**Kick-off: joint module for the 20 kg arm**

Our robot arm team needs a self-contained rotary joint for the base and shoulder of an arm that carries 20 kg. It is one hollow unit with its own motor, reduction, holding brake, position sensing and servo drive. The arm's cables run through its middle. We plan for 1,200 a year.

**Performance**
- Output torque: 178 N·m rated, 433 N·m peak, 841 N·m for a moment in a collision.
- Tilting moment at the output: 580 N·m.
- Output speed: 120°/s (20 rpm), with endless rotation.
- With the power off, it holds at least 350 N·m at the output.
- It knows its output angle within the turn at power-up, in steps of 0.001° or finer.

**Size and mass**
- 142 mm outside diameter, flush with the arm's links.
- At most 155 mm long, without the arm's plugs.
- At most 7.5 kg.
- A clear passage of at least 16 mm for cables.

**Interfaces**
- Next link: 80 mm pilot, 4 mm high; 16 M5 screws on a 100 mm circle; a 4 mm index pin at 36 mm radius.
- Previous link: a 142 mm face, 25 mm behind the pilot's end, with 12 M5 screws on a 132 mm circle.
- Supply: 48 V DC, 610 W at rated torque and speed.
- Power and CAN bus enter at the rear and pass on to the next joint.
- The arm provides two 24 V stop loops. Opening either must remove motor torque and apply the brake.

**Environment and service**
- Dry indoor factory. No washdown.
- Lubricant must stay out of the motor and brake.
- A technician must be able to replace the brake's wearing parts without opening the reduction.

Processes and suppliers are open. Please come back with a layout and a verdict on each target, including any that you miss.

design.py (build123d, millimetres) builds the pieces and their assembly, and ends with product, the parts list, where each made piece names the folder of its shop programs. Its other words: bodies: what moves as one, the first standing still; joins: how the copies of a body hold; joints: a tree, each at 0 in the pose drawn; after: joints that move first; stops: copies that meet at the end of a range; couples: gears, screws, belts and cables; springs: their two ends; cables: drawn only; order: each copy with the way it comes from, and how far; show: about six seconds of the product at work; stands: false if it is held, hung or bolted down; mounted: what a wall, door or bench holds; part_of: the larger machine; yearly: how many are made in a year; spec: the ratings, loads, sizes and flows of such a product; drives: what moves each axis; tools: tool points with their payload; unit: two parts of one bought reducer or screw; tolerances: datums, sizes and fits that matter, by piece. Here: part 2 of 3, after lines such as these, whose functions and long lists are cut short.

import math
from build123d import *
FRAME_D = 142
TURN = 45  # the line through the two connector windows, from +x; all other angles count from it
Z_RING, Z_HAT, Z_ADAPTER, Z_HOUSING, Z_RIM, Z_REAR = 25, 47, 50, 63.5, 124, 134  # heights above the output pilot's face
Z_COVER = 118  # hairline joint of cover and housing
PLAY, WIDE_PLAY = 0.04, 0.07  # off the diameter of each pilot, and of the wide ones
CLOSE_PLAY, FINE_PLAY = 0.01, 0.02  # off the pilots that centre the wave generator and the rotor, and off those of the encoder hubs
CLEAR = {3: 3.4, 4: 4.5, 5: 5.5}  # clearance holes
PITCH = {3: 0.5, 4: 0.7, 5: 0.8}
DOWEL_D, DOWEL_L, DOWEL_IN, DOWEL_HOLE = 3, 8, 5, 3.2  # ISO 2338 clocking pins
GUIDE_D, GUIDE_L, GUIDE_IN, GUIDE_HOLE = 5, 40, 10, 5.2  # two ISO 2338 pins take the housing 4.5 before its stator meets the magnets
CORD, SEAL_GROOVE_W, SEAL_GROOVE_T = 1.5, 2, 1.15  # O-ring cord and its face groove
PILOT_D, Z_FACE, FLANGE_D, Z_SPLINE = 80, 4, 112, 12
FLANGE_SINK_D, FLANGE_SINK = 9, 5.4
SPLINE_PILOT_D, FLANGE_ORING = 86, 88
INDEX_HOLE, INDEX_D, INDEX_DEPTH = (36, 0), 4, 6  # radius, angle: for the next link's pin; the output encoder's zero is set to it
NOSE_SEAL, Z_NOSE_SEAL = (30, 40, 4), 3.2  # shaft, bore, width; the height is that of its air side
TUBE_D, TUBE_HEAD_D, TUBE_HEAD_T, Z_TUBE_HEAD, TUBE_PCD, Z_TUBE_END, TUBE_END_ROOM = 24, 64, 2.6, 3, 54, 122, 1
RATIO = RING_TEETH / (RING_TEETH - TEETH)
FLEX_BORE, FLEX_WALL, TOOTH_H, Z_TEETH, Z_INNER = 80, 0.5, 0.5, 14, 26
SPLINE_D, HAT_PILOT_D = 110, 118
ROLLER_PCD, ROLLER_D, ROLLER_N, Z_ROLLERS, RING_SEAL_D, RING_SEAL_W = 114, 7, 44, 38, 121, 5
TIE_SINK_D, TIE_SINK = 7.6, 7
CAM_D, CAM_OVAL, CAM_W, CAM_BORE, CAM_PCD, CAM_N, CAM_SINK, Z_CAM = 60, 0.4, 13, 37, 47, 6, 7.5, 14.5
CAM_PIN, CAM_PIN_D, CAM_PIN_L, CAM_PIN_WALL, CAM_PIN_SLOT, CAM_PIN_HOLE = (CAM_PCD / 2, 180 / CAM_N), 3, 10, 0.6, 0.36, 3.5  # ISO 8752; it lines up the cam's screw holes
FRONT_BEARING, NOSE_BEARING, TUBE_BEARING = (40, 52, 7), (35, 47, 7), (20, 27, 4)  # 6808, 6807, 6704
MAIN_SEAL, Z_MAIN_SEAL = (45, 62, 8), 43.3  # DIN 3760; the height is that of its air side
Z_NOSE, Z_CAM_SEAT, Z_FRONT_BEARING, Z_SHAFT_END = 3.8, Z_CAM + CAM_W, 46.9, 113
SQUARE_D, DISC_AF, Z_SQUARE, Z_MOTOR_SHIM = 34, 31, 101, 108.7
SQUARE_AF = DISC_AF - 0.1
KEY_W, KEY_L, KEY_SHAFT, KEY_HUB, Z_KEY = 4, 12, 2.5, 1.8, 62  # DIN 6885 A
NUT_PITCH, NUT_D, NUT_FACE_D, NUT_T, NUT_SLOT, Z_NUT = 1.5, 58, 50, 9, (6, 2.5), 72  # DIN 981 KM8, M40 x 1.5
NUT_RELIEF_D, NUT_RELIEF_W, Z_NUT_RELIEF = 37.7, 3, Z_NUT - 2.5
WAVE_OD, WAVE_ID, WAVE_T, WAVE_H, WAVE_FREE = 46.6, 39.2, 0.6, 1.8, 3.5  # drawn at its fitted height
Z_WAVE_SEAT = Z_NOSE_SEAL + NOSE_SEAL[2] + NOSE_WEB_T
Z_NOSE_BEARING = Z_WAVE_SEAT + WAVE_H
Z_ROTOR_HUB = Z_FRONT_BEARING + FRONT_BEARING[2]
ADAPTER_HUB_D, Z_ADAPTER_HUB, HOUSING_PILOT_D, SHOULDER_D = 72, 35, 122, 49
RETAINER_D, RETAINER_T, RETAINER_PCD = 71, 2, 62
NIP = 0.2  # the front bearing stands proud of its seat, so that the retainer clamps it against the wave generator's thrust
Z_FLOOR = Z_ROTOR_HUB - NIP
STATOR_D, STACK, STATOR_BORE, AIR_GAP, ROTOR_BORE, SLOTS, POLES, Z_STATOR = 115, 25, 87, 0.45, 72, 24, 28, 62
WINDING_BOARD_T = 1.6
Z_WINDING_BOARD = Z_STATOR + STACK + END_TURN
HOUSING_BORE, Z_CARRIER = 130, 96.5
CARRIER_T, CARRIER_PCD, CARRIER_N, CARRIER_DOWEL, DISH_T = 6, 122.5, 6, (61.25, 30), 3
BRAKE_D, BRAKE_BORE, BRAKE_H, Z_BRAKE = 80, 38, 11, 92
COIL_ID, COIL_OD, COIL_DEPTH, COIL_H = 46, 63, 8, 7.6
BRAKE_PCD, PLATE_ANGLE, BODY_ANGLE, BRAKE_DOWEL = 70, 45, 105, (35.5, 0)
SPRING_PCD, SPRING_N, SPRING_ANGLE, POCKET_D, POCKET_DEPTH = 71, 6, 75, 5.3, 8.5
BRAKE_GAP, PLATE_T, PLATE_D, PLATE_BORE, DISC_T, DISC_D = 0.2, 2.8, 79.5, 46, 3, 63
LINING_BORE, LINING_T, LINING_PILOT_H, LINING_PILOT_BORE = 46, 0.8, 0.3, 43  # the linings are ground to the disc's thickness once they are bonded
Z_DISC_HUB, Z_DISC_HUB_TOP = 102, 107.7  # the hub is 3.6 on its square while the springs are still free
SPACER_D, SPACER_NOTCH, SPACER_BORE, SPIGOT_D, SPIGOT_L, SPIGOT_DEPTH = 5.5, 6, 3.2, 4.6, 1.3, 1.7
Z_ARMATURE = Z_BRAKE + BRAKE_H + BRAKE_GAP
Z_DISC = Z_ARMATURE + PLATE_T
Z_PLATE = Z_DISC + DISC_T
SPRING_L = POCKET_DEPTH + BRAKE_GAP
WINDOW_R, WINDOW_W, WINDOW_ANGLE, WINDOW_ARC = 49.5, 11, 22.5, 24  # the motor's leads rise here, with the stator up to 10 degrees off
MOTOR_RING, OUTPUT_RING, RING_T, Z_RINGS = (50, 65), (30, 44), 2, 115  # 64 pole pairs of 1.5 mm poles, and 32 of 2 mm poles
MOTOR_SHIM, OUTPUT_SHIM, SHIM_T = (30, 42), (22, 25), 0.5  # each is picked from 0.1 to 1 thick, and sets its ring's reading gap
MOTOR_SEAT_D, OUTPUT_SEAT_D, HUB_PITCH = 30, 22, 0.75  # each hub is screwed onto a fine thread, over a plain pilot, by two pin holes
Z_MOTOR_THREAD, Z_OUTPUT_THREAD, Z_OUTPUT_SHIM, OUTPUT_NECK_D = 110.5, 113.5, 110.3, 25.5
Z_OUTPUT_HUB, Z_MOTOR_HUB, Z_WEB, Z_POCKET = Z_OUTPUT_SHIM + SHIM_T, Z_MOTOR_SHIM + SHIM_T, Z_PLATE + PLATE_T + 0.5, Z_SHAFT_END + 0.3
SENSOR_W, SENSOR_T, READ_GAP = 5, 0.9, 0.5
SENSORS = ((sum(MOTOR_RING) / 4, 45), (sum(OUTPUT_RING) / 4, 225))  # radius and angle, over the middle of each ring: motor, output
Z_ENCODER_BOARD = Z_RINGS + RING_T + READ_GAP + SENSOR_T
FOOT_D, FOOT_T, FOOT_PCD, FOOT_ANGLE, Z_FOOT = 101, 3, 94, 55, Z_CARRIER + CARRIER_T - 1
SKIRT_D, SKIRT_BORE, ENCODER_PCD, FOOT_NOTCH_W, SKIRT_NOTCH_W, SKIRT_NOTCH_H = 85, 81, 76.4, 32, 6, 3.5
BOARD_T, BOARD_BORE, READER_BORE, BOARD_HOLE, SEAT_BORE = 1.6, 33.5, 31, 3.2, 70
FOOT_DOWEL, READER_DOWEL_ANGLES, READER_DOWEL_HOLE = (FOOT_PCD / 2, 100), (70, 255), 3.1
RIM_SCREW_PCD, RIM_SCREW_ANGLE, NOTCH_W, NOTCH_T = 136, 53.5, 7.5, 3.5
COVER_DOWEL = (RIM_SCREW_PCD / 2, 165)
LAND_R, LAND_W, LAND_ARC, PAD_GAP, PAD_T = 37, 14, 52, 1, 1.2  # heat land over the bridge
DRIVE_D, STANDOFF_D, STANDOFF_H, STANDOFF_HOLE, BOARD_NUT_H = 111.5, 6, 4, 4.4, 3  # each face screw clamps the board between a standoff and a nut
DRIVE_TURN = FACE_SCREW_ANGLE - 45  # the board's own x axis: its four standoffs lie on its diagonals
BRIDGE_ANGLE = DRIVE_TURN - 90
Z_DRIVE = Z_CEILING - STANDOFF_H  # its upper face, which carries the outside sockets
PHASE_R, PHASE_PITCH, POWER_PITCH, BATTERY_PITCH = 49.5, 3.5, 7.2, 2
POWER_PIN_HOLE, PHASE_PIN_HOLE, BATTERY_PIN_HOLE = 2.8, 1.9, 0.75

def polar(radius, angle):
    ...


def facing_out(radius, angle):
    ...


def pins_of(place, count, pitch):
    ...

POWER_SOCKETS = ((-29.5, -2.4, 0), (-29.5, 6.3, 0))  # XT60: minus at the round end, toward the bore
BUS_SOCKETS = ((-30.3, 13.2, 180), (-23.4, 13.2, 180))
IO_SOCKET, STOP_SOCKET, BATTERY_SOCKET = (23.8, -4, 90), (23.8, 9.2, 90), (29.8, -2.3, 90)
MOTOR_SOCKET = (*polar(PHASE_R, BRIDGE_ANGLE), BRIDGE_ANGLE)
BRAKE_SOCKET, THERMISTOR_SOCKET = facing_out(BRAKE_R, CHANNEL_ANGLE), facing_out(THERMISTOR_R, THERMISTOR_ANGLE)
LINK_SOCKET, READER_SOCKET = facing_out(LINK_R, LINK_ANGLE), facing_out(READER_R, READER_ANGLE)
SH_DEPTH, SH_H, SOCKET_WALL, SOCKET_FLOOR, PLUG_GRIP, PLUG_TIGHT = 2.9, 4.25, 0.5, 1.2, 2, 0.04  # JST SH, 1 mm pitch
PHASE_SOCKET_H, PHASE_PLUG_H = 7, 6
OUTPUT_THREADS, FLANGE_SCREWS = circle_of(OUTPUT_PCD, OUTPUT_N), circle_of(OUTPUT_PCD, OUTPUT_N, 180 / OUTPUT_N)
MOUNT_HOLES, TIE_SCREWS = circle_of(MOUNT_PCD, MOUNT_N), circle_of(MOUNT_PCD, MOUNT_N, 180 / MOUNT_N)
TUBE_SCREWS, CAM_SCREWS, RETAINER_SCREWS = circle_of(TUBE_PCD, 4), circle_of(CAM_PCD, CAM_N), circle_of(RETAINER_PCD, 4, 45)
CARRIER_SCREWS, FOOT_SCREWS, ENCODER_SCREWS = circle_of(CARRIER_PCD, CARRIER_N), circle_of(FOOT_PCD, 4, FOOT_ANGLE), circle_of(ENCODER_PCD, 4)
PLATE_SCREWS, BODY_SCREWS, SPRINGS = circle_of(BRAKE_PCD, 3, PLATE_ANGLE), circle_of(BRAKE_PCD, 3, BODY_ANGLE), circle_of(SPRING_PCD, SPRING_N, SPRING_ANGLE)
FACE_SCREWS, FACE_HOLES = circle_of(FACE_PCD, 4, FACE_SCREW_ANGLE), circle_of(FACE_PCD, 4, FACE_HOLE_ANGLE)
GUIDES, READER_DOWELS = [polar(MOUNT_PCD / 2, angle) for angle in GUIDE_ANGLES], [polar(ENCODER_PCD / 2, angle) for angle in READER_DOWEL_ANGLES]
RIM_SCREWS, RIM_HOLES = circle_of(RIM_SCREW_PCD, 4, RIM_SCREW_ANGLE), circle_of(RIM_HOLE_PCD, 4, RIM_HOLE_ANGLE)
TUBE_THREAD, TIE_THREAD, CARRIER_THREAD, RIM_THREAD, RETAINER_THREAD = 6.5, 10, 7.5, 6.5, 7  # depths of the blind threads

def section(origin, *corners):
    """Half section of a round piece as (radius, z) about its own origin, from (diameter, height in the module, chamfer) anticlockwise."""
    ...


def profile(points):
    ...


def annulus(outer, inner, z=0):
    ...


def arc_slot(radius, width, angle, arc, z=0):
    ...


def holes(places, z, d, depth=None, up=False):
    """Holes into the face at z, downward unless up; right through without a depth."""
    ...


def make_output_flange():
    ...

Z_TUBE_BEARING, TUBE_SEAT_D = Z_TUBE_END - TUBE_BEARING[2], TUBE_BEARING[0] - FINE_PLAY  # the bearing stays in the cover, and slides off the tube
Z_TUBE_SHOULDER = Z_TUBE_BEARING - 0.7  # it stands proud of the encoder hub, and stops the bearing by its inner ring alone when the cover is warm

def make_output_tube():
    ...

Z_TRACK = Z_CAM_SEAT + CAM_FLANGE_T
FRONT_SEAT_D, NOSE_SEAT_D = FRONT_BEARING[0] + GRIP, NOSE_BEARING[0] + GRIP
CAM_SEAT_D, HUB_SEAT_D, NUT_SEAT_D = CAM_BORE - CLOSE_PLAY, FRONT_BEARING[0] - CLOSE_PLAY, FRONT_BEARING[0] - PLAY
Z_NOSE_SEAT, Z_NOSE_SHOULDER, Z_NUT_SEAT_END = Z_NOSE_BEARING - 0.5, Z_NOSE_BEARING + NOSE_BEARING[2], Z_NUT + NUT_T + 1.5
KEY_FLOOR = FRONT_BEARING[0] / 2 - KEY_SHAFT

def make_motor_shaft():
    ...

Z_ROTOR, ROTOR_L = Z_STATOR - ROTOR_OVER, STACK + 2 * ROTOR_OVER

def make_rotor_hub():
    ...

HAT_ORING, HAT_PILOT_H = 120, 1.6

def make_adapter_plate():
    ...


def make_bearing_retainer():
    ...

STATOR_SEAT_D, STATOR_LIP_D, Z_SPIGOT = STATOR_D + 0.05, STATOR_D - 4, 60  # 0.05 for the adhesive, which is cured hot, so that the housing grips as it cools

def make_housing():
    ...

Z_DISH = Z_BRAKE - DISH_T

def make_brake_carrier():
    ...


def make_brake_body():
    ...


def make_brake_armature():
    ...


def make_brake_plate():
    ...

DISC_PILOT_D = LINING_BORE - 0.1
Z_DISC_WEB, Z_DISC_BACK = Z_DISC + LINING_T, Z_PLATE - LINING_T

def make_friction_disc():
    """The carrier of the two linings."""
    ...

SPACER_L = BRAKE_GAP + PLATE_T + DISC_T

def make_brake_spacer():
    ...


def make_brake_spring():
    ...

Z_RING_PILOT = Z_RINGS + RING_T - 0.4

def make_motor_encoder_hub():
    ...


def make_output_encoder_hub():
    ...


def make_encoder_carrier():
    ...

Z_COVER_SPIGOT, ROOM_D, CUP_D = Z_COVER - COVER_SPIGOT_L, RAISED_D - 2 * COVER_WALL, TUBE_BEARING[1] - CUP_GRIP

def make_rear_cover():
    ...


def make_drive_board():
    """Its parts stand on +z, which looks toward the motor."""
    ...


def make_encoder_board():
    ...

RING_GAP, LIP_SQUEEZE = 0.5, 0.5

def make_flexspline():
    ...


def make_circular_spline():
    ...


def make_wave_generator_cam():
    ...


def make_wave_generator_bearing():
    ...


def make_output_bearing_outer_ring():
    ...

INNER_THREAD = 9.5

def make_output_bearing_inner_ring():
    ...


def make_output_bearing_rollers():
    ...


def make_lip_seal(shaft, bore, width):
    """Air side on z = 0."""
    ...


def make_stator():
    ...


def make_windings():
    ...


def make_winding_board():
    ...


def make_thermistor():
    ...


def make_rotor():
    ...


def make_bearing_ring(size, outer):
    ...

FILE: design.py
def make_bearing_balls(size):
    bore, d, width = size
    ball, pitch = 0.275 * (d - bore), (bore + d) / 2
    with BuildPart() as balls:
        extrude(annulus(pitch + 0.3 * ball, pitch - 0.3 * ball, width / 2 - 0.15 * ball), 0.3 * ball)  # the cage
        with Locations((0, 0, width / 2)):
            with PolarLocations(pitch / 2, 20, 9):
                Sphere(ball / 2)
    return balls.part


def make_wave_washer():
    rise = (WAVE_H - WAVE_T) / 2
    edges = [Edge.make_spline([(*polar(d / 2, a), rise + rise * math.cos(math.radians(3 * a))) for a in range(0, 360, 10)], periodic=True) for d in (WAVE_ID, WAVE_OD)]
    with BuildPart() as washer:
        extrude(Face.make_surface_from_curves(*edges), WAVE_T, dir=(0, 0, 1))
    return washer.part


def make_rotor_nut():
    bore, (slot_w, slot_t) = FRONT_BEARING[0], NUT_SLOT
    with BuildPart() as nut:
        revolve(profile(section(0, (bore, 0), (NUT_FACE_D, 0), (NUT_D, 2.3), (NUT_D, NUT_T, 0.5), (bore, NUT_T))), Axis.Z)
        with PolarLocations(NUT_D / 2, 4):
            Box(2 * slot_t, slot_w, 2 * NUT_T, mode=Mode.SUBTRACT)
    return nut.part


def make_key():
    with BuildPart() as key:
        with BuildSketch():
            SlotOverall(KEY_L, KEY_W)
        extrude(amount=KEY_W)
        chamfer(key.faces().filter_by(Axis.Z).edges(), 0.2)
    return key.part


def make_oring(bore):
    with BuildPart() as ring:
        Torus((bore + CORD) / 2, CORD / 2)
    return ring.part


def make_ring(outer, inner, height):
    with BuildPart() as ring:
        revolve(profile(section(0, (inner, 0, 0.3), (outer, 0, 0.3), (outer, height, 0.1), (inner, height, 0.1))), Axis.Z)
    return ring.part


def make_flat_ring(bore, outer, thickness):
    with BuildPart() as ring:
        extrude(annulus(outer, bore), thickness)
    return ring.part


def make_dowel(d, length):
    with BuildPart() as pin:
        Cylinder(d / 2, length, align=(Align.CENTER, Align.CENTER, Align.MIN))
        chamfer(pin.edges().filter_by(GeomType.CIRCLE), d / 10)
    return pin.part


def make_cam_pin():
    with BuildPart() as pin:
        bore = CAM_PIN_D - 2 * CAM_PIN_WALL
        revolve(profile(section(0, (bore, 0), (CAM_PIN_D, 0, 0.3), (CAM_PIN_D, CAM_PIN_L, 0.3), (bore, CAM_PIN_L))), Axis.Z)
        Box(CAM_PIN_D, CAM_PIN_SLOT, CAM_PIN_L, align=(Align.MIN, Align.CENTER, Align.MIN), mode=Mode.SUBTRACT)
    return pin.part


def make_screw(m, length, sunk=False):
    """ISO 4762, or ISO 10642 if sunk."""
    head, key = {3: (5.5, 2.5), 4: (7, 3), 5: (8.5, 4)}[m]
    top = ((m, -0.62 * m), (2.24 * m, 0), (0, 0)) if sunk else ((m, 0), (head, 0), (head, m, 0.1 * m), (0, m))
    with BuildPart() as screw:
        revolve(profile(section(0, (0, -length), (m, -length, 0.12 * m), *top)), Axis.Z)
        with BuildSketch(Plane.XY.offset(0 if sunk else m)):
            RegularPolygon((key - 0.5 * sunk) / 2, 6, major_radius=False)
        extrude(amount=-(0.44 if sunk else 0.55) * m, mode=Mode.SUBTRACT)
    return screw.part


BOARD_NUT_SPIGOT = 1.4


def make_board_nut():
    spigot = STANDOFF_HOLE - 0.2
    with BuildPart() as nut:
        revolve(profile(section(0, (3, -BOARD_NUT_SPIGOT), (spigot, -BOARD_NUT_SPIGOT), (spigot, 0), (STANDOFF_D, 0), (STANDOFF_D, BOARD_NUT_H), (3, BOARD_NUT_H))), Axis.Z)
    return nut.part


def make_thermal_pad():
    with BuildPart() as pad:
        extrude(arc_slot(LAND_R, LAND_W, 0, LAND_ARC), PAD_T)
    return pad.part


def make_sensor():
    with BuildPart() as chip:
        Box(SENSOR_W, SENSOR_W, SENSOR_T, align=(Align.CENTER, Align.CENTER, Align.MIN))
    return chip.part


# ================================================================ bought: sockets and plugs
def keyed_outline(length, width, z):
    """Round at one end and cornered at the other, so that the plug fits one way."""
    with BuildSketch(Plane.XY.offset(z)) as outline:
        Rectangle(length, width)
        fillet(outline.vertices().group_by(Axis.X)[-1], 0.42 * width)
        fillet(outline.vertices().group_by(Axis.X)[0], 0.15 * width)
    return outline.sketch


def make_bullet_socket(length, height, floor, count, pitch, pin, width=5.2):
    with BuildPart() as socket:
        extrude(keyed_outline(length, width, 0), height)
        extrude(keyed_outline(length - 1.4, width - 1.4, floor), height, mode=Mode.SUBTRACT)
        with Locations((0, 0, -BOARD_T - 0.4)):
            with GridLocations(pitch, 1, count, 1):
                Cylinder(pin / 2 - 0.1, height + BOARD_T - 0.8, align=(Align.CENTER, Align.CENTER, Align.MIN))
    return socket.part


PHASE_L, PHASE_FLOOR = 11.5, 2


def make_motor_plug():
    with BuildPart() as plug:
        extrude(keyed_outline(PHASE_L - 1.4, 3.8, PHASE_FLOOR), PHASE_SOCKET_H - PHASE_FLOOR)
        extrude(keyed_outline(PHASE_L, 5.2, PHASE_SOCKET_H), PHASE_PLUG_H)
        holes(pins_of((0, 0, 0), 3, PHASE_PITCH), PHASE_SOCKET_H, PHASE_PIN_HOLE - 0.2)
    return plug.part


def make_socket(count, pitch=1, length=None, depth=SH_DEPTH, height=SH_H, legs=0):
    """A shrouded header, its mouth toward +z."""
    length = length or count + 2
    with BuildPart() as socket:
        Box(length, depth, height, align=(Align.CENTER, Align.CENTER, Align.MIN))
        with Locations((0, 0, SOCKET_FLOOR)):
            Box(length - 2 * SOCKET_WALL, depth - 2 * SOCKET_WALL, height, align=(Align.CENTER, Align.CENTER, Align.MIN), mode=Mode.SUBTRACT)
        with Locations((0, 0, -legs)):
            with GridLocations(pitch, 1, count, 1):
                Box(0.3, 0.5, height + legs - 1, align=(Align.CENTER, Align.CENTER, Align.MIN))
    return socket.part


def make_plug(count, pitch=1, length=None, depth=SH_DEPTH, height=SH_H):
    """Its origin is its socket's."""
    length = length or count + 2
    with BuildPart() as plug:
        with Locations((0, 0, SOCKET_FLOOR)):
            Box(length - 2 * SOCKET_WALL, depth - 2 * SOCKET_WALL + PLUG_TIGHT, height - SOCKET_FLOOR + PLUG_GRIP, align=(Align.CENTER, Align.CENTER, Align.MIN))
        with GridLocations(pitch, 1, count, 1):
            Box(0.3, 0.5, height - 0.5, align=(Align.CENTER, Align.CENTER, Align.MIN), mode=Mode.SUBTRACT)
    return plug.part


GH = dict(count=2, pitch=1.25, length=5.75, depth=4.25, height=4.05)  # JST GH, two ways

# ================================================================ places
MODULE = Rot(0, 0, TURN)
FLIP = Rot(180, 0, 0)
BEAD_ANGLE = WINDOW_ANGLE + 360 / SLOTS  # the thermistor lies between two coils
Z_PARTS, Z_READER = Z_DRIVE - BOARD_T, Z_ENCODER_BOARD + BOARD_T


def at(z, x=0, y=0, angle=0):
    return MODULE * Pos(x, y, z) * Rot(0, 0, angle)


def hanging(place):
    return at(Z_PARTS, *place) * Rot(0, 180, 0)


def lying(place, z, height):
    """A side-entry socket with its middle at z, its mouth away from the axis."""
    return at(z, *place) * Pos(0, -height / 2, 0) * Rot(-90, 0, 0)


Z_BRAKE_SOCKET, Z_READER_SOCKET = Z_PARTS - GH["depth"] / 2, Z_READER + SH_DEPTH / 2
BRAKE_PLACE, READER_PLACE = lying(BRAKE_SOCKET, Z_BRAKE_SOCKET, GH["height"]), lying(READER_SOCKET, Z_READER_SOCKET, SH_H)

if __name__ == "__main__":
    m3_short, m3, m3_face, m3_sunk, m3_long = make_screw(3, 6), make_screw(3, 8), make_screw(3, 12), make_screw(3, 8, True), make_screw(3, 16, True)
    m4, m4_long, m5 = make_screw(4, 12), make_screw(4, 40), make_screw(5, 25)
    dowel, guide, spring, spacer, lining = make_dowel(DOWEL_D, DOWEL_L), make_dowel(GUIDE_D, GUIDE_L), make_brake_spring(), make_brake_spacer(), make_flat_ring(LINING_BORE, DISC_D, LINING_T)
    standoff, board_nut, sensor = make_flat_ring(CLEAR[3], STANDOFF_D, STANDOFF_H), make_board_nut(), make_sensor()
    power_socket, bus_socket, encoder_socket, encoder_plug = make_bullet_socket(16, 16, 6, 2, POWER_PITCH, POWER_PIN_HOLE, 8.1), make_socket(3), make_socket(8), make_plug(8)
    lead_socket, lead_plug = make_socket(**GH), make_plug(**GH)
    assembly = Compound(children=[
        at(Z_HOUSING) * make_housing(),  # Housing-1
        at(Z_COVER) * make_rear_cover(),  # Rear cover-1
        at(Z_ADAPTER) * make_adapter_plate(),  # Adapter plate-1
        at(0) * make_output_flange(),  # Output flange-1
        at(Z_TUBE_HEAD) * make_output_tube(),  # Output tube-1
        at(Z_RING) * make_output_bearing_outer_ring(),  # Output bearing outer ring-1
        at(Z_INNER) * make_output_bearing_inner_ring(),  # Output bearing inner ring-1
        at(Z_ROLLERS) * make_output_bearing_rollers(),  # Output bearing rollers-1
        at(Z_RING + 0.5) * make_lip_seal(ROLLER_PCD - RING_GAP - 2 * LIP_SQUEEZE, RING_SEAL_D, RING_SEAL_W - 0.5),  # Output bearing seal-1
        at(Z_HAT) * make_flexspline(),  # Flexspline-1
        at(Z_SPLINE) * make_circular_spline(),  # Circular spline-1
        at(Z_CAM) * make_wave_generator_cam(),  # Wave generator cam-1
        at(Z_CAM) * make_wave_generator_bearing(),  # Wave generator bearing-1
        at(Z_CAM_SEAT) * make_motor_shaft(),  # Motor shaft-1
        at(Z_KEY, KEY_FLOOR) * Rot(0, 90, 0) * make_key(),  # Rotor key-1
        at(Z_ROTOR_HUB) * make_rotor_hub(),  # Rotor hub-1
        at(Z_NUT) * make_rotor_nut(),  # Rotor nut-1
        at(Z_ROTOR) * make_rotor(),  # Motor rotor-1
        at(Z_STATOR) * make_stator(),  # Motor stator-1
        at(Z_STATOR) * make_windings(),  # Motor windings-1
        at(Z_WINDING_BOARD) * make_winding_board(),  # Winding board-1
        at(Z_WINDING_BOARD - 0.9, *polar(WINDOW_R, BEAD_ANGLE), BEAD_ANGLE) * make_thermistor(),  # Winding thermistor-1
        at(Z_FRONT_BEARING) * make_bearing_ring(FRONT_BEARING, True),  # Front bearing outer ring-1
        at(Z_FRONT_BEARING) * make_bearing_ring(FRONT_BEARING, False),  # Front bearing inner ring-1
        at(Z_FRONT_BEARING) * make_bearing_balls(FRONT_BEARING),  # Front bearing balls-1
        at(Z_NOSE_BEARING) * make_bearing_ring(NOSE_BEARING, True),  # Nose bearing outer ring-1
        at(Z_NOSE_BEARING) * make_bearing_ring(NOSE_BEARING, False),  # Nose bearing inner ring-1
        at(Z_NOSE_BEARING) * make_bearing_balls(NOSE_BEARING),  # Nose bearing balls-1
        at(Z_TUBE_BEARING) * make_bearing_ring(TUBE_BEARING, True),  # Tube bearing outer ring-1
        at(Z_TUBE_BEARING) * make_bearing_ring(TUBE_BEARING, False),  # Tube bearing inner ring-1
        at(Z_TUBE_BEARING) * make_bearing_balls(TUBE_BEARING),  # Tube bearing balls-1
        at(Z_FLOOR + NIP) * make_bearing_retainer(),  # Bearing retainer-1
        at(Z_WAVE_SEAT) * make_wave_washer(),  # Wave washer-1
        at(Z_MAIN_SEAL) * FLIP * make_lip_seal(*MAIN_SEAL),  # Shaft seal-1
        at(Z_NOSE_SEAL) * make_lip_seal(*NOSE_SEAL),  # Nose seal-1
        at(Z_ADAPTER + SEAL_GROOVE_T - CORD / 2) * make_oring(HAT_ORING),  # Adapter O-ring-1
        at(Z_SPLINE - SEAL_GROOVE_T + CORD / 2) * make_oring(FLANGE_ORING),  # Flange O-ring-1
        at(Z_CARRIER) * make_brake_carrier(),  # Brake carrier-1
        at(Z_BRAKE) * make_brake_body(),  # Brake body-1
        at(Z_BRAKE + BRAKE_H - COIL_DEPTH) * make_ring(COIL_OD - 0.2, COIL_ID + 0.2, COIL_H),  # Brake coil-1
        at(Z_ARMATURE) * make_brake_armature(),  # Brake armature-1
        at(Z_DISC_HUB) * make_friction_disc(),  # Friction disc-1
        *[at(z) * lining for z in (Z_DISC, Z_DISC_BACK)],  # Brake lining
        at(Z_PLATE) * make_brake_plate(),  # Brake plate-1
        *[at(Z_ARMATURE - SPRING_L, *p) * spring for p in SPRINGS],  # Brake spring
        *[at(Z_BRAKE + BRAKE_H, *p) * spacer for p in PLATE_SCREWS],  # Brake spacer
        at(Z_MOTOR_SHIM) * make_flat_ring(*MOTOR_SHIM, SHIM_T),  # Motor shim-1
        at(Z_OUTPUT_SHIM) * make_flat_ring(*OUTPUT_SHIM, SHIM_T),  # Output shim-1
        at(Z_MOTOR_HUB) * make_motor_encoder_hub(),  # Motor encoder hub-1
        at(Z_OUTPUT_HUB) * make_output_encoder_hub(),  # Output encoder hub-1
        at(Z_RINGS) * make_ring(MOTOR_RING[1], MOTOR_RING[0], RING_T),  # Motor encoder ring-1
        at(Z_RINGS) * make_ring(OUTPUT_RING[1], OUTPUT_RING[0], RING_T),  # Output encoder ring-1
        at(Z_FOOT) * make_encoder_carrier(),  # Encoder carrier-1
        at(Z_READER) * FLIP * make_encoder_board(),  # Encoder board-1
        at(Z_ENCODER_BOARD, *facing_out(*SENSORS[0])) * FLIP * sensor,  # Motor encoder sensor-1
        at(Z_ENCODER_BOARD, *facing_out(*SENSORS[1])) * FLIP * sensor,  # Output encoder sensor-1
        at(Z_DRIVE, angle=DRIVE_TURN) * FLIP * make_drive_board(),  # Drive board-1
        *[at(Z_DRIVE, *p) * standoff for p in FACE_SCREWS],  # Board standoff
        *[at(Z_PARTS, *p) * FLIP * board_nut for p in FACE_SCREWS],  # Board nut
        at(Z_DRIVE, angle=BRIDGE_ANGLE) * make_thermal_pad(),  # Thermal pad-1
        *[at(Z_DRIVE, *place) * power_socket for place in POWER_SOCKETS],  # Power socket
        *[at(Z_DRIVE, *place) * bus_socket for place in BUS_SOCKETS],  # Bus socket
        at(Z_DRIVE, *IO_SOCKET) * make_socket(12),  # IO socket-1
        at(Z_DRIVE, *STOP_SOCKET) * make_socket(4),  # Stop socket-1
        at(Z_DRIVE, *BATTERY_SOCKET) * make_socket(3, BATTERY_PITCH, 7.9, 4.5, 6, legs=2.5),  # Battery socket-1
        hanging(MOTOR_SOCKET) * make_bullet_socket(PHASE_L, PHASE_SOCKET_H, PHASE_FLOOR, 3, PHASE_PITCH, PHASE_PIN_HOLE),  # Motor socket-1
        hanging(MOTOR_SOCKET) * make_motor_plug(),  # Motor plug-1
        BRAKE_PLACE * lead_socket,  # Brake socket-1
        BRAKE_PLACE * lead_plug,  # Brake plug-1
        hanging(THERMISTOR_SOCKET) * lead_socket,  # Thermistor socket-1
        hanging(THERMISTOR_SOCKET) * lead_plug,  # Thermistor plug-1
        hanging(LINK_SOCKET) * encoder_socket,  # Link socket-1
        READER_PLACE * encoder_socket,  # Reader socket-1
        hanging(LINK_SOCKET) * encoder_plug,  # Encoder plug-1
        READER_PLACE * encoder_plug,  # Encoder plug-2
        *[at(Z_HOUSING - GUIDE_IN, *p) * guide for p in GUIDES],  # Guide pin
        at(Z_TRACK - CAM_PIN_L, *polar(*CAM_PIN)) * make_cam_pin(),  # Cam pin-1
        at(Z_CARRIER - DOWEL_IN, *polar(*CARRIER_DOWEL)) * dowel,  # Dowel-1
        at(Z_COVER - DOWEL_IN, *polar(*COVER_DOWEL)) * dowel,  # Dowel-2
        at(Z_BRAKE + DOWEL_IN - DOWEL_L, *polar(*BRAKE_DOWEL)) * dowel,  # Dowel-3
        at(Z_FOOT - DOWEL_IN, *polar(*FOOT_DOWEL)) * dowel,  # Dowel-4
        at(Z_ENCODER_BOARD - DOWEL_IN, *READER_DOWELS[0]) * dowel,  # Dowel-5
        at(Z_ENCODER_BOARD - DOWEL_IN, *READER_DOWELS[1]) * dowel,  # Dowel-6
        *[at(Z_FACE + FLANGE_SINK, *p) * FLIP * m5 for p in FLANGE_SCREWS],  # Flange screw
        *[at(Z_TUBE_HEAD - TUBE_HEAD_T + 0.04, *p) * FLIP * m3_sunk for p in TUBE_SCREWS],  # Tube screw
        *[at(Z_RING + TIE_SINK, *p) * FLIP * m4_long for p in TIE_SCREWS],  # Tie screw
        *[at(Z_CAM + CAM_SINK, *p) * FLIP * m4 for p in CAM_SCREWS],  # Cam screw
        *[at(Z_FLOOR + NIP + RETAINER_T, *p) * m3 for p in RETAINER_SCREWS],  # Retainer screw
        *[at(Z_CARRIER + CARRIER_T, *p) * m4 for p in CARRIER_SCREWS],  # Carrier screw
        *[at(Z_DISH + 0.04, *p) * FLIP * m3_sunk for p in BODY_SCREWS],  # Brake body screw
        *[at(Z_PLATE + PLATE_T - 0.04, *p) * m3_long for p in PLATE_SCREWS],  # Brake plate screw
        *[at(Z_FOOT + FOOT_T, *p) * m3 for p in FOOT_SCREWS],  # Foot screw
        *[at(Z_READER, *p) * m3_short for p in ENCODER_SCREWS],  # Encoder screw
        *[at(Z_REAR, *p) * m3_face for p in FACE_SCREWS],  # Face screw
        *[at(Z_RIM - NOTCH_T, *p) * m3 for p in RIM_SCREWS],  # Rim screw
    ])

# ================================================================ product
UP, DOWN = [0, 0, 1], [0, 0, -1]
ALUMINIUM, BRIGHT = "aluminium 6061-T6", "polished aluminium"
GEAR = "strain wave reducer, hat unit 32 with crossed roller bearing, 100 to 1, 178 N m, tilting moment 580 N m"
MOTOR = "frameless torque motor 115 x 25, bore 72, 4.3 N m, 48 V winding for 2100 rpm, with thermistor"
SCREWS = {"Flange screw": ("ISO4762 M5x25", FLANGE_SCREWS), "Tube screw": ("ISO10642 M3x8", TUBE_SCREWS), "Tie screw": ("ISO4762 M4x40", TIE_SCREWS),
          "Cam screw": ("ISO4762 M4x12", CAM_SCREWS), "Retainer screw": ("ISO4762 M3x8", RETAINER_SCREWS), "Carrier screw": ("ISO4762 M4x12", CARRIER_SCREWS),
          "Brake body screw": ("ISO10642 M3x8", BODY_SCREWS), "Brake plate screw": ("ISO10642 M3x16", PLATE_SCREWS), "Foot screw": ("ISO4762 M3x8", FOOT_SCREWS),
          "Encoder screw": ("ISO4762 M3x6", ENCODER_SCREWS), "Face screw": ("ISO4762 M3x12", FACE_SCREWS), "Rim screw": ("ISO4762 M3x8", RIM_SCREWS)}


def copies(name, count):
    return [f"{name}-{k + 1}" for k in range(count)]


def screws(name):
    return copies(name, len(SCREWS[name][1]))


def bearing(name):
    return [f"{name} bearing {part}-1" for part in ("outer ring", "inner ring", "balls")]


def threads(places, m, start, end):
    return [{"male": False, "d": m, "pitch": PITCH[m], "from": [x, y, start], "to": [x, y, end]} for x, y in places]


def fine_thread(male, d, pitch, origin, start, end):
    return [{"male": male, "d": d, "pitch": pitch, "from": [0, 0, start - origin], "to": [0, 0, end - origin]}]


def made(name, material, finish, **more):
    return {name: {"folder": name.lower().replace(" ", "_"), "material": material, "finish": finish, **more}}


def bought(name, what, material, finish, grams, **more):
    return {name: {"bought": what, "material": material, "finish": finish, "grams": grams, **more}}


def ball_bearing(name, what, *grams):
    return {copy[:-2]: {"bought": what, "material": "bearing steel", "finish": "ground steel", "grams": g} for copy, g in zip(bearing(name), grams)}


def fits(origin, *seats, faces=(), datums=(), more=()):
    """What is held closer than the general tolerance. A seat: diameter, height in the module, band, and perhaps the zone round the datums' axis in which its own lies.
    A face: radius, height, plus or minus. The datums, a face and a register: radius, height."""
    rounds = [{"at": [0, 0, z - origin], "d": d, "size": band, **dict(zip(["position"], zone))} for d, z, band, *zone in seats]
    sheet = {"general": "ISO 2768-mK", "features": [*rounds, *[{"at": [r, 0, z - origin], "place": most} for r, z, most in faces], *more]}
    return {**sheet, "datums": [[r, 0, z - origin] for r, z in datums]} if datums else sheet


def flats(origin, across, z, most):
    return [{"at": [*polar(across / 2, angle), z - origin], "place": most} for angle in range(0, 360, 90)]


def put(what, way=UP, travel=40):
    return {"put": [what] if isinstance(what, str) else what, "from": way, "travel": travel}


def group(name, first, *steps):
    return {"group": name, "steps": [{"put": [first]}, *steps]}


def outward(angle, length=1):
    return [*polar(length, angle + TURN), 0]


def point(radius, angle, z, out=0, along=0, up=0, beside=0):
    """A point of a lead on the fixed body, with its way: outward, anticlockwise and upward."""
    turn = angle + TURN + math.degrees(beside / radius)
    way = Vector(out, along, up).normalized().rotate(Axis.Z, turn)
    return ["frame", [*polar(radius, turn), z], list(way)]


def run(radius, start, end, z, steps=4):
    return [point(radius, start + (end - start) * k / steps, z, along=end - start) for k in range(steps + 1)]


def loop(radius, start, end, z_end, bend, wide=0):
    """Up from the winding board, over a third of the way round the encoder carrier as slack for lifting the cover, and up into a plug."""
    sign = math.copysign(1, end - start)
    lead, z_last = sign * math.degrees(bend / radius), min(Z_LEADS, z_end - bend)
    rise = [point(radius, end, z_last + bend, up=1)] if z_end > z_last + bend + 1 else []
    return [point(radius, start, Z_WINDING_BOARD + WINDING_BOARD_T, up=1), point(radius, start, Z_LEADS - bend, up=1), point(radius, start + lead, Z_LEADS, along=sign),
            *run(radius + wide, start + 30 * sign, end - 30 * sign, Z_LEADS), point(radius, end - lead, z_last, along=sign), *rise, point(radius, end, z_end, up=1)]


Z_MOTOR_PLUG, Z_BRAKE_LEAD, Z_LEADS = Z_PARTS - PHASE_SOCKET_H - PHASE_PLUG_H, Z_BRAKE + BRAKE_H - 0.7, 109.5
FOLD_R, FOLD_ANGLE = (SKIRT_D / 2 + 1.2, 49.5), 212  # the flat cable's slack lies folded back beside the encoder carrier
DOWEL_SEATS = ["Housing-1", "Housing-1", "Brake body-1", "Brake carrier-1", "Encoder carrier-1", "Encoder carrier-1"]
SENSOR_CHIPS = ["Motor encoder sensor-1", "Output encoder sensor-1"]
GEAR_UNIT = ["Output bearing outer ring-1", "Output bearing inner ring-1", "Output bearing rollers-1", "Output bearing seal-1", "Flexspline-1", "Circular spline-1",
             "Wave generator cam-1", "Wave generator bearing-1"]
OUTER_SOCKETS = [*copies("Power socket", 2), *copies("Bus socket", 2), "IO socket-1", "Stop socket-1", "Battery socket-1"]
INNER_SOCKETS = ["Motor socket-1", "Brake socket-1", "Thermistor socket-1", "Link socket-1"]
PLUGS = {"Motor plug-1": "Motor socket-1", "Brake plug-1": "Brake socket-1", "Thermistor plug-1": "Thermistor socket-1", "Encoder plug-1": "Link socket-1", "Encoder plug-2": "Reader socket-1"}

product = {
    "name": "Robot arm joint module, hollow shaft, 142 mm",
    "yearly": 1200,
    "part_of": "robot arm",
    "stands": False,
    "mounted": ["Output bearing outer ring-1"],
    "pieces": {
        **made("Housing", ALUMINIUM, BRIGHT, threads=threads(TIE_SCREWS, 4, 0, TIE_THREAD) + threads(CARRIER_SCREWS, 4, Z_CARRIER - Z_HOUSING, Z_CARRIER - Z_HOUSING - CARRIER_THREAD)
               + threads(RIM_SCREWS, 3, Z_COVER - Z_HOUSING, Z_COVER - Z_HOUSING - RIM_THREAD)),
        **made("Rear cover", ALUMINIUM, BRIGHT),
        **made("Adapter plate", ALUMINIUM, BRIGHT),
        **made("Output flange", "aluminium 7075-T6", "aluminium"),
        **made("Output tube", ALUMINIUM, "aluminium", threads=fine_thread(True, OUTPUT_SEAT_D, HUB_PITCH, Z_TUBE_HEAD, Z_TUBE_SHOULDER, Z_OUTPUT_THREAD - 1)),
        **made("Motor shaft", "alloy steel 42CrMo4", "ground steel", threads=fine_thread(True, FRONT_BEARING[0], NUT_PITCH, Z_CAM_SEAT, Z_NUT_SEAT_END, Z_NUT_RELIEF + NUT_RELIEF_W)
               + fine_thread(True, MOTOR_SEAT_D, HUB_PITCH, Z_CAM_SEAT, Z_SHAFT_END, Z_MOTOR_THREAD - 0.3)),
        **made("Rotor hub", ALUMINIUM, "aluminium"),
        **made("Bearing retainer", "steel DC01", "zinc steel"),
        **made("Brake carrier", ALUMINIUM, "aluminium"),
        **made("Brake body", "mild steel S235", "zinc steel"),
        **made("Brake armature", "mild steel S235", "phosphated steel"),
        **made("Brake plate", "mild steel S235", "phosphated steel"),
        **made("Friction disc", "aluminium 7075-T6", "aluminium"),
        **made("Brake spacer", "free-cutting steel 11SMnPb30", "zinc steel"),
        **made("Brake spring", "spring steel", "bright steel"),
        **made("Motor encoder hub", ALUMINIUM, "aluminium", threads=fine_thread(False, MOTOR_SEAT_D, HUB_PITCH, Z_MOTOR_HUB, Z_MOTOR_THREAD, Z_POCKET)),
        **made("Output encoder hub", ALUMINIUM, "aluminium", threads=fine_thread(False, OUTPUT_SEAT_D, HUB_PITCH, Z_OUTPUT_HUB, Z_OUTPUT_THREAD, Z_RING_PILOT)),
        **made("Encoder carrier", ALUMINIUM, "aluminium"),
        **made("Encoder board", "FR4", "black plastic"),
        **made("Drive board", "FR4", "black plastic"),
        **bought("Output bearing outer ring", GEAR, "bearing steel", "blackened steel", 743),
        **bought("Output bearing inner ring", GEAR, "bearing steel", "ground steel", 583, threads=threads(FLANGE_SCREWS, 5, 0, INNER_THREAD)),
        **bought("Output bearing rollers", GEAR, "bearing steel", "ground steel", 86),
        **bought("Output bearing seal", GEAR, "rubber NBR", "black rubber", 12),
        **bought("Flexspline", GEAR, "alloy steel", "bright steel", 168),
        **bought("Circular spline", GEAR, "alloy steel", "grey steel", 402),
        **bought("Wave generator cam", GEAR, "alloy steel", "bright steel", 104),
        **bought("Wave generator bearing", GEAR, "bearing steel", "ground steel", 114),
        **bought("Motor stator", MOTOR, "laminated silicon steel", "steel", 549),
        **bought("Motor windings", MOTOR, "copper, potted", "copper", 370),
        **bought("Winding board", MOTOR, "glass epoxy", "green plastic", 12),

        **bought("Winding thermistor", MOTOR, "epoxy", "black plastic", 0.1),
        **bought("Motor rotor", MOTOR, "steel ring with neodymium magnets", "nickel", 335),
        # Shielded and greased for life; the shields aren't drawn
        **ball_bearing("Front", "deep groove ball bearing 6808 ZZ, 40 x 52 x 7", 14, 12, 4),
        **ball_bearing("Nose", "deep groove ball bearing 6807 ZZ, 35 x 47 x 7", 13, 10, 4),
        **ball_bearing("Tube", "deep groove ball bearing 6704 ZZ, 20 x 27 x 4", 2.5, 2, 0.7),
        **bought("Motor shim", "shim ring 30 x 42 x 0.5, steel, DIN 988", "steel", "bright steel", 2.7),
        **bought("Output shim", "precision shim ring 22 x 25 x 0.5, steel", "steel", "bright steel", 0.4),
        **bought("Wave washer", f"wave spring washer, {WAVE_OD} x {WAVE_ID} x {WAVE_T}, free height {WAVE_FREE}, 90 N at {WAVE_H}", "spring steel", "bright steel", 2.3, flexible=True),
        # At 60 N m, with thread lock, it clamps rotor hub and inner ring with 7.5 kN: 39 N m by friction, before the key bears.
        **bought("Rotor nut", "slotted shaft lock nut DIN 981 KM8, M40 x 1.5", "steel", "bright steel", 85, threads=fine_thread(False, FRONT_BEARING[0], NUT_PITCH, 0, 0, NUT_T)),
        **bought("Rotor key", "parallel key DIN6885 A 4 x 4 x 12, steel C45", "steel C45", "bright steel", 1.4),
        **bought("Shaft seal", "rotary shaft seal 45 x 62 x 8, type A, fkm", "rubber FKM", "#5a3a2c rubber", 24),
        **bought("Nose seal", "rotary shaft seal 30 x 40 x 4, fkm", "rubber FKM", "#5a3a2c rubber", 4),
        "Adapter O-ring": {"bought": f"ORING {HAT_ORING}x{CORD}"},
        "Flange O-ring": {"bought": f"ORING {FLANGE_ORING}x{CORD}"},
        **bought("Brake coil", "potted coil 24 V 7 W with two leads, for a spring-applied brake of 4 N m", "copper, potted", "copper", 63),
        **bought("Brake lining", "friction lining ring 63 x 46 x 0.8, resin-bonded, dry friction 0.35 to 0.45 on steel", "moulded friction lining", "#4a3428 plastic", 2.3),
        # Each ring is magnetised to order, and comes with the chip that suits its poles.
        **bought("Motor encoder ring", "magnetic encoder ring 65 x 50, two tracks, 64 and 63 pole pairs, absolute 17 bit", "ferrite on steel", "black plastic", 14),
        **bought("Output encoder ring", "magnetic encoder ring 44 x 30, two tracks, 32 and 31 pole pairs, absolute 19 bit", "ferrite on steel", "black plastic", 8.5),
        **bought("Motor encoder sensor", "magnetic off-axis encoder chip iC-MU150, 1.5 mm poles, SPI, DFN16, 5 V", "epoxy", "black plastic", 0.1),
        **bought("Output encoder sensor", "magnetic off-axis encoder chip iC-MU200, 2 mm poles, SPI, DFN16, 5 V", "epoxy", "black plastic", 0.1),
        **bought("Board standoff", "solder-on spacer 6 x 3.4 x 4, plain bore", "tinned steel", "bright steel", 0.6),
        **bought("Board nut", "solder-in nut M3 x 3", "tinned steel", "bright steel", 0.6, threads=threads([(0, 0)], 3, -BOARD_NUT_SPIGOT, BOARD_NUT_H)),
        **bought("Thermal pad", "self-adhesive thermal pad, filled silicone 1.2 mm, 5 W/mK", "silicone", "dark grey rubber", 2.4),
        **bought("Power socket", "power connector XT60PB-M, 30 A, 60 A peak", "nylon with gold-plated brass pins", "#e8961e plastic", 3.5),
        **bought("Bus socket", "connector JST SH BM03B, 3 ways", "nylon with tinned pins", "#d8cfa8 plastic", 0.1),
        **bought("IO socket", "connector JST SH BM12B, 12 ways", "nylon with tinned pins", "#d8c888 plastic", 0.3),
        **bought("Stop socket", "connector JST SH BM04B, 4 ways", "nylon with tinned pins", "#d8c888 plastic", 0.1),
        **bought("Battery socket", "connector JST PH B3B, 3 ways", "nylon with tinned pins", "white plastic", 0.2),
        **bought("Motor socket", "power connector MR30PB-M, 15 A, 30 A peak", "nylon with gold-plated brass pins", "#e8961e plastic", 1.2),
        **bought("Motor plug", "cable plug MR30-F, 15 A, 30 A peak", "nylon with gold-plated brass sleeves", "#e8961e plastic", 1.4),
        **bought("Brake socket", "connector JST GH SM02B, 2 ways", "nylon with tinned pins", "white plastic", 0.1),
        **bought("Thermistor socket", "connector JST GH BM02B, 2 ways", "nylon with tinned pins", "white plastic", 0.1),
        **bought("Brake plug", "cable plug JST GHR-02V", "nylon", "white plastic", 0.1),
        **bought("Thermistor plug", "cable plug JST GHR-02V, grey", "nylon", "light grey plastic", 0.1),
        **bought("Link socket", "connector JST SH BM08B, 8 ways", "nylon with tinned pins", "#d8cfa8 plastic", 0.2),
        **bought("Reader socket", "connector JST SH SM08B, 8 ways", "nylon with tinned pins", "#d8cfa8 plastic", 0.2),
        **bought("Encoder plug", "cable plug JST SHR-08V", "nylon", "white plastic", 0.1),
        **bought("Cam pin", "slotted spring pin ISO 8752 3 x 10, heavy duty, 6.32 kN", "spring steel", "oiled spring steel", 0.33, flexible=True),
        "Dowel": {"bought": f"ISO2338 {DOWEL_D}x{DOWEL_L}"},
        "Guide pin": {"bought": f"ISO2338 {GUIDE_D}x{GUIDE_L}"},
        **{name: {"bought": size, "finish": "blackened steel"} for name, (size, _) in SCREWS.items()},  # all go in with medium thread lock
    },
    "tolerances": {
        # The first three centre the wave generator in the gear: within 0.01 as drawn, and 0.02 in the run of a lot.
        "Output flange": fits(0, (SPLINE_PILOT_D - CLOSE_PLAY, Z_SPLINE + 0.5, "js6"), (NOSE_BEARING[1], Z_NOSE_BEARING + 3, "H6", 0.015), (NOSE_SEAL[1], Z_NOSE_SEAL + 2, "H8"),
                              (TUBE_HEAD_D, Z_TUBE_HEAD / 2, "H7"), (PILOT_D - PLAY / 2, Z_FACE / 2, [-0.01, 0.02], 0.03),  # 80 h7, for the next link
                              faces=[(WAVE_OD / 2 - 1, Z_WAVE_SEAT, 0.05)], datums=[(FLANGE_D / 2 - 1, Z_SPLINE), ((SPLINE_PILOT_D - CLOSE_PLAY) / 2, Z_SPLINE + 0.5)],
                              more=[{"at": [*polar(*INDEX_HOLE), INDEX_DEPTH / 2], "d": INDEX_D, "size": "H7"}]),
        "Adapter plate": fits(Z_ADAPTER, (HAT_PILOT_D - CLOSE_PLAY, Z_ADAPTER - 0.5, "js6"), (FRONT_BEARING[1], Z_FLOOR - 3, "H6", 0.02), (HOUSING_PILOT_D, Z_SPIGOT + 2, "JS7", 0.03),
                              (MAIN_SEAL[1], Z_MAIN_SEAL - 4, "H8"), faces=[(RETAINER_D / 2, Z_FLOOR, 0.03), (SHOULDER_D / 2 + 0.5, Z_FRONT_BEARING, 0.03)],  # a nip of 0.02 at the least
                              datums=[(FRAME_D / 2 - 1, Z_ADAPTER), ((HAT_PILOT_D - CLOSE_PLAY) / 2, Z_ADAPTER - 0.5)]),
        "Motor shaft": fits(Z_CAM_SEAT, (FRONT_SEAT_D, Z_FRONT_BEARING + 3, "js5"), (NOSE_SEAT_D, Z_NOSE_BEARING + 3, "js5", 0.01), (CAM_SEAT_D, Z_CAM_SEAT - 4, "js5", 0.01),
                            (HUB_SEAT_D, Z_NUT_RELIEF - 1, "js5", 0.01), (MOTOR_SEAT_D - FINE_PLAY, Z_MOTOR_SHIM + 1, "js7"), (NOSE_SEAL[0], Z_NOSE_SEAT - 2, "h8"),
                            (MAIN_SEAL[0], Z_MAIN_SEAL - 4, "h8"), datums=[(FRONT_SEAT_D / 2 + 1, Z_FRONT_BEARING), (FRONT_SEAT_D / 2, Z_FRONT_BEARING + 3)],
                            more=flats(Z_CAM_SEAT, SQUARE_AF, Z_DISC, 0.02)),
        "Rotor hub": fits(Z_ROTOR_HUB, (FRONT_BEARING[0], Z_KEY, "H6"), (ROTOR_BORE - PLAY, Z_NUT, "js7", 0.03), datums=[(-FRONT_BEARING[0] / 2 - 2, Z_ROTOR_HUB), (-FRONT_BEARING[0] / 2, Z_KEY)]),
        "Housing": fits(Z_HOUSING, (HOUSING_PILOT_D - WIDE_PLAY, Z_SPIGOT + 2, "js7"), (HOUSING_BORE, Z_CARRIER + 3, "JS7"), (STATOR_SEAT_D, Z_STATOR + 10, "H7")),
        "Brake carrier": fits(Z_CARRIER, (HOUSING_BORE - WIDE_PLAY, Z_CARRIER + 3, "js7"), (BRAKE_D, Z_BRAKE + 4, "H7"), (FOOT_D, Z_FOOT + 0.4, "H7")),
        "Brake body": fits(0, (BRAKE_D - WIDE_PLAY, BRAKE_H / 2, "js7")),
        "Encoder carrier": fits(Z_FOOT, (FOOT_D - WIDE_PLAY, Z_FOOT + FOOT_T / 2, "js7")),
        "Rear cover": fits(Z_COVER, (HOUSING_BORE - WIDE_PLAY, Z_COVER - 1, "js7"), (CUP_D, Z_TUBE_END - 2, "JS6")),
        "Output tube": fits(Z_TUBE_HEAD, (TUBE_SEAT_D, Z_TUBE_BEARING + 2, "js6"), (OUTPUT_SEAT_D - FINE_PLAY, Z_OUTPUT_SHIM + 1, "js7"), (TUBE_HEAD_D - PLAY, Z_TUBE_HEAD / 2, "js7")),
        "Motor encoder hub": fits(Z_MOTOR_HUB, (MOTOR_SEAT_D, Z_MOTOR_HUB + 0.8, "H7"), (MOTOR_RING[0] - PLAY, Z_RINGS + 0.5, "js7", 0.03),
                                  datums=[(MOTOR_SEAT_D / 2 + 3, Z_MOTOR_HUB), (MOTOR_SEAT_D / 2, Z_MOTOR_HUB + 0.8)]),
        "Output encoder hub": fits(Z_OUTPUT_HUB, (OUTPUT_SEAT_D, Z_OUTPUT_HUB + 1, "H7"), (OUTPUT_RING[0] - PLAY, Z_RINGS + 1, "js7", 0.03),
                                   datums=[(OUTPUT_SEAT_D / 2 + 1, Z_OUTPUT_HUB), (OUTPUT_SEAT_D / 2, Z_OUTPUT_HUB + 1)]),
        "Friction disc": fits(Z_DISC_HUB, (DISC_PILOT_D, Z_DISC_BACK + LINING_PILOT_H / 2, "h8"), more=flats(Z_DISC_HUB, DISC_AF, Z_DISC - 1, 0.02)),
        # With the disc, ground over its linings to 0.03, these two make the brake's gap, 0.13 to 0.27.
        "Brake spacer": fits(0, (SPIGOT_D - 0.1, -SPIGOT_L / 2, "h9"), faces=[((SPACER_D + SPACER_BORE) / 4, SPACER_L, 0.02)]),
        "Brake armature": fits(0, faces=[(COIL_OD / 2, PLATE_T, 0.02)]),
    },
    # Balls and rollers go with one of their rings, and the wave generator's bearing as a whole with its cam
    "bodies": {
        "frame": ["Housing-1"],
        "output": ["Output flange-1", "Output tube-1", "Circular spline-1", "Output bearing inner ring-1", "Nose seal-1", "Flange O-ring-1", "Output shim-1", "Output encoder hub-1",
                   "Output encoder ring-1", "Wave washer-1", bearing("Nose")[0], *bearing("Tube")[1:], *screws("Flange screw"), *screws("Tube screw")],
        "rotor": ["Motor shaft-1", "Wave generator cam-1", "Wave generator bearing-1", "Cam pin-1", "Rotor key-1", "Rotor hub-1", "Rotor nut-1", "Motor rotor-1", *bearing("Front")[1:],
                  *bearing("Nose")[1:], "Friction disc-1", *copies("Brake lining", 2), "Motor shim-1", "Motor encoder hub-1", "Motor encoder ring-1", *screws("Cam screw")],
        "armature": ["Brake armature-1"],
    },
    "joins": [
        ["Motor stator-1", "Housing-1", "glue"], ["Motor rotor-1", "Rotor hub-1", "glue"], ["Brake coil-1", "Brake body-1", "glue"], ["Thermal pad-1", "Drive board-1", "glue"],
        *[[lining, "Friction disc-1", "glue"] for lining in copies("Brake lining", 2)],  # phenolic adhesive, cured hot
        ["Motor encoder ring-1", "Motor encoder hub-1", "glue"], ["Output encoder ring-1", "Output encoder hub-1", "glue"],
        ["Front bearing inner ring-1", "Motor shaft-1", "press"], ["Nose bearing inner ring-1", "Motor shaft-1", "press"], ["Tube bearing outer ring-1", "Rear cover-1", "press"],
        ["Shaft seal-1", "Adapter plate-1", "press"], ["Nose seal-1", "Output flange-1", "press"],  # sold 0.2 oversize, and drawn at the bore's size
        *[[pin, seat, "press"] for pin, seat in zip(copies("Dowel", len(DOWEL_SEATS)), DOWEL_SEATS)], *[[pin, "Adapter plate-1", "press"] for pin in copies("Guide pin", 2)],
        ["Cam pin-1", "Motor shaft-1", "press"], ["Rotor nut-1", "Motor shaft-1", "glue"],  # the nut's thread lock, which a socket breaks
        *[[part, "Drive board-1", "solder"] for part in OUTER_SOCKETS + INNER_SOCKETS + copies("Board standoff", 4) + copies("Board nut", 4)],  # the solder only keeps the last two captive
        *[[part, "Encoder board-1", "solder"] for part in ["Reader socket-1", *SENSOR_CHIPS]],
        *[[plug, socket, "press"] for plug, socket in PLUGS.items()],  # they hold by their contacts' grip, and the two GH plugs by a latch
    ],
    "joints": [
        {"name": "output", "type": "hinge", "on": "frame", "moves": "output", "at": [0, 0, Z_ROLLERS], "axis": UP, "after": {"brake": BRAKE_GAP}},
        {"name": "motor", "type": "hinge", "on": "frame", "moves": "rotor", "at": [0, 0, Z_FRONT_BEARING + FRONT_BEARING[2] / 2], "axis": UP},
        {"name": "brake", "type": "slide", "on": "frame", "moves": "armature", "at": [0, 0, Z_ARMATURE], "axis": DOWN, "range": [0, BRAKE_GAP]},  # the coil opens it, the springs close it
    ],
    "stops": [{"joint": "brake", "at": 0, "between": ["Brake armature-1", "Brake lining-1"]}, {"joint": "brake", "at": BRAKE_GAP, "between": ["Brake armature-1", "Brake body-1"]}],
    "couples": [{"follows": "motor", "drive": "output", "ratio": RATIO, "between": ["Wave generator bearing-1", "Circular spline-1"], "unit": True}],
    "springs": [{"copy": copy, "from": ["frame", list(at(Z_ARMATURE - SPRING_L, *p).position)], "to": ["armature", list(at(Z_ARMATURE, *p).position)]}
                for copy, p in zip(copies("Brake spring", SPRING_N), SPRINGS)],
    "drives": [{"joint": "output", "by": ["Motor stator-1", "Motor rotor-1"], "rated": 178, "peak": 433, "speed": 120, "brake": True}],
    "tools": [{"on": "Output flange-1", "at": [0, 0, 0], "payload_kg": 20}],
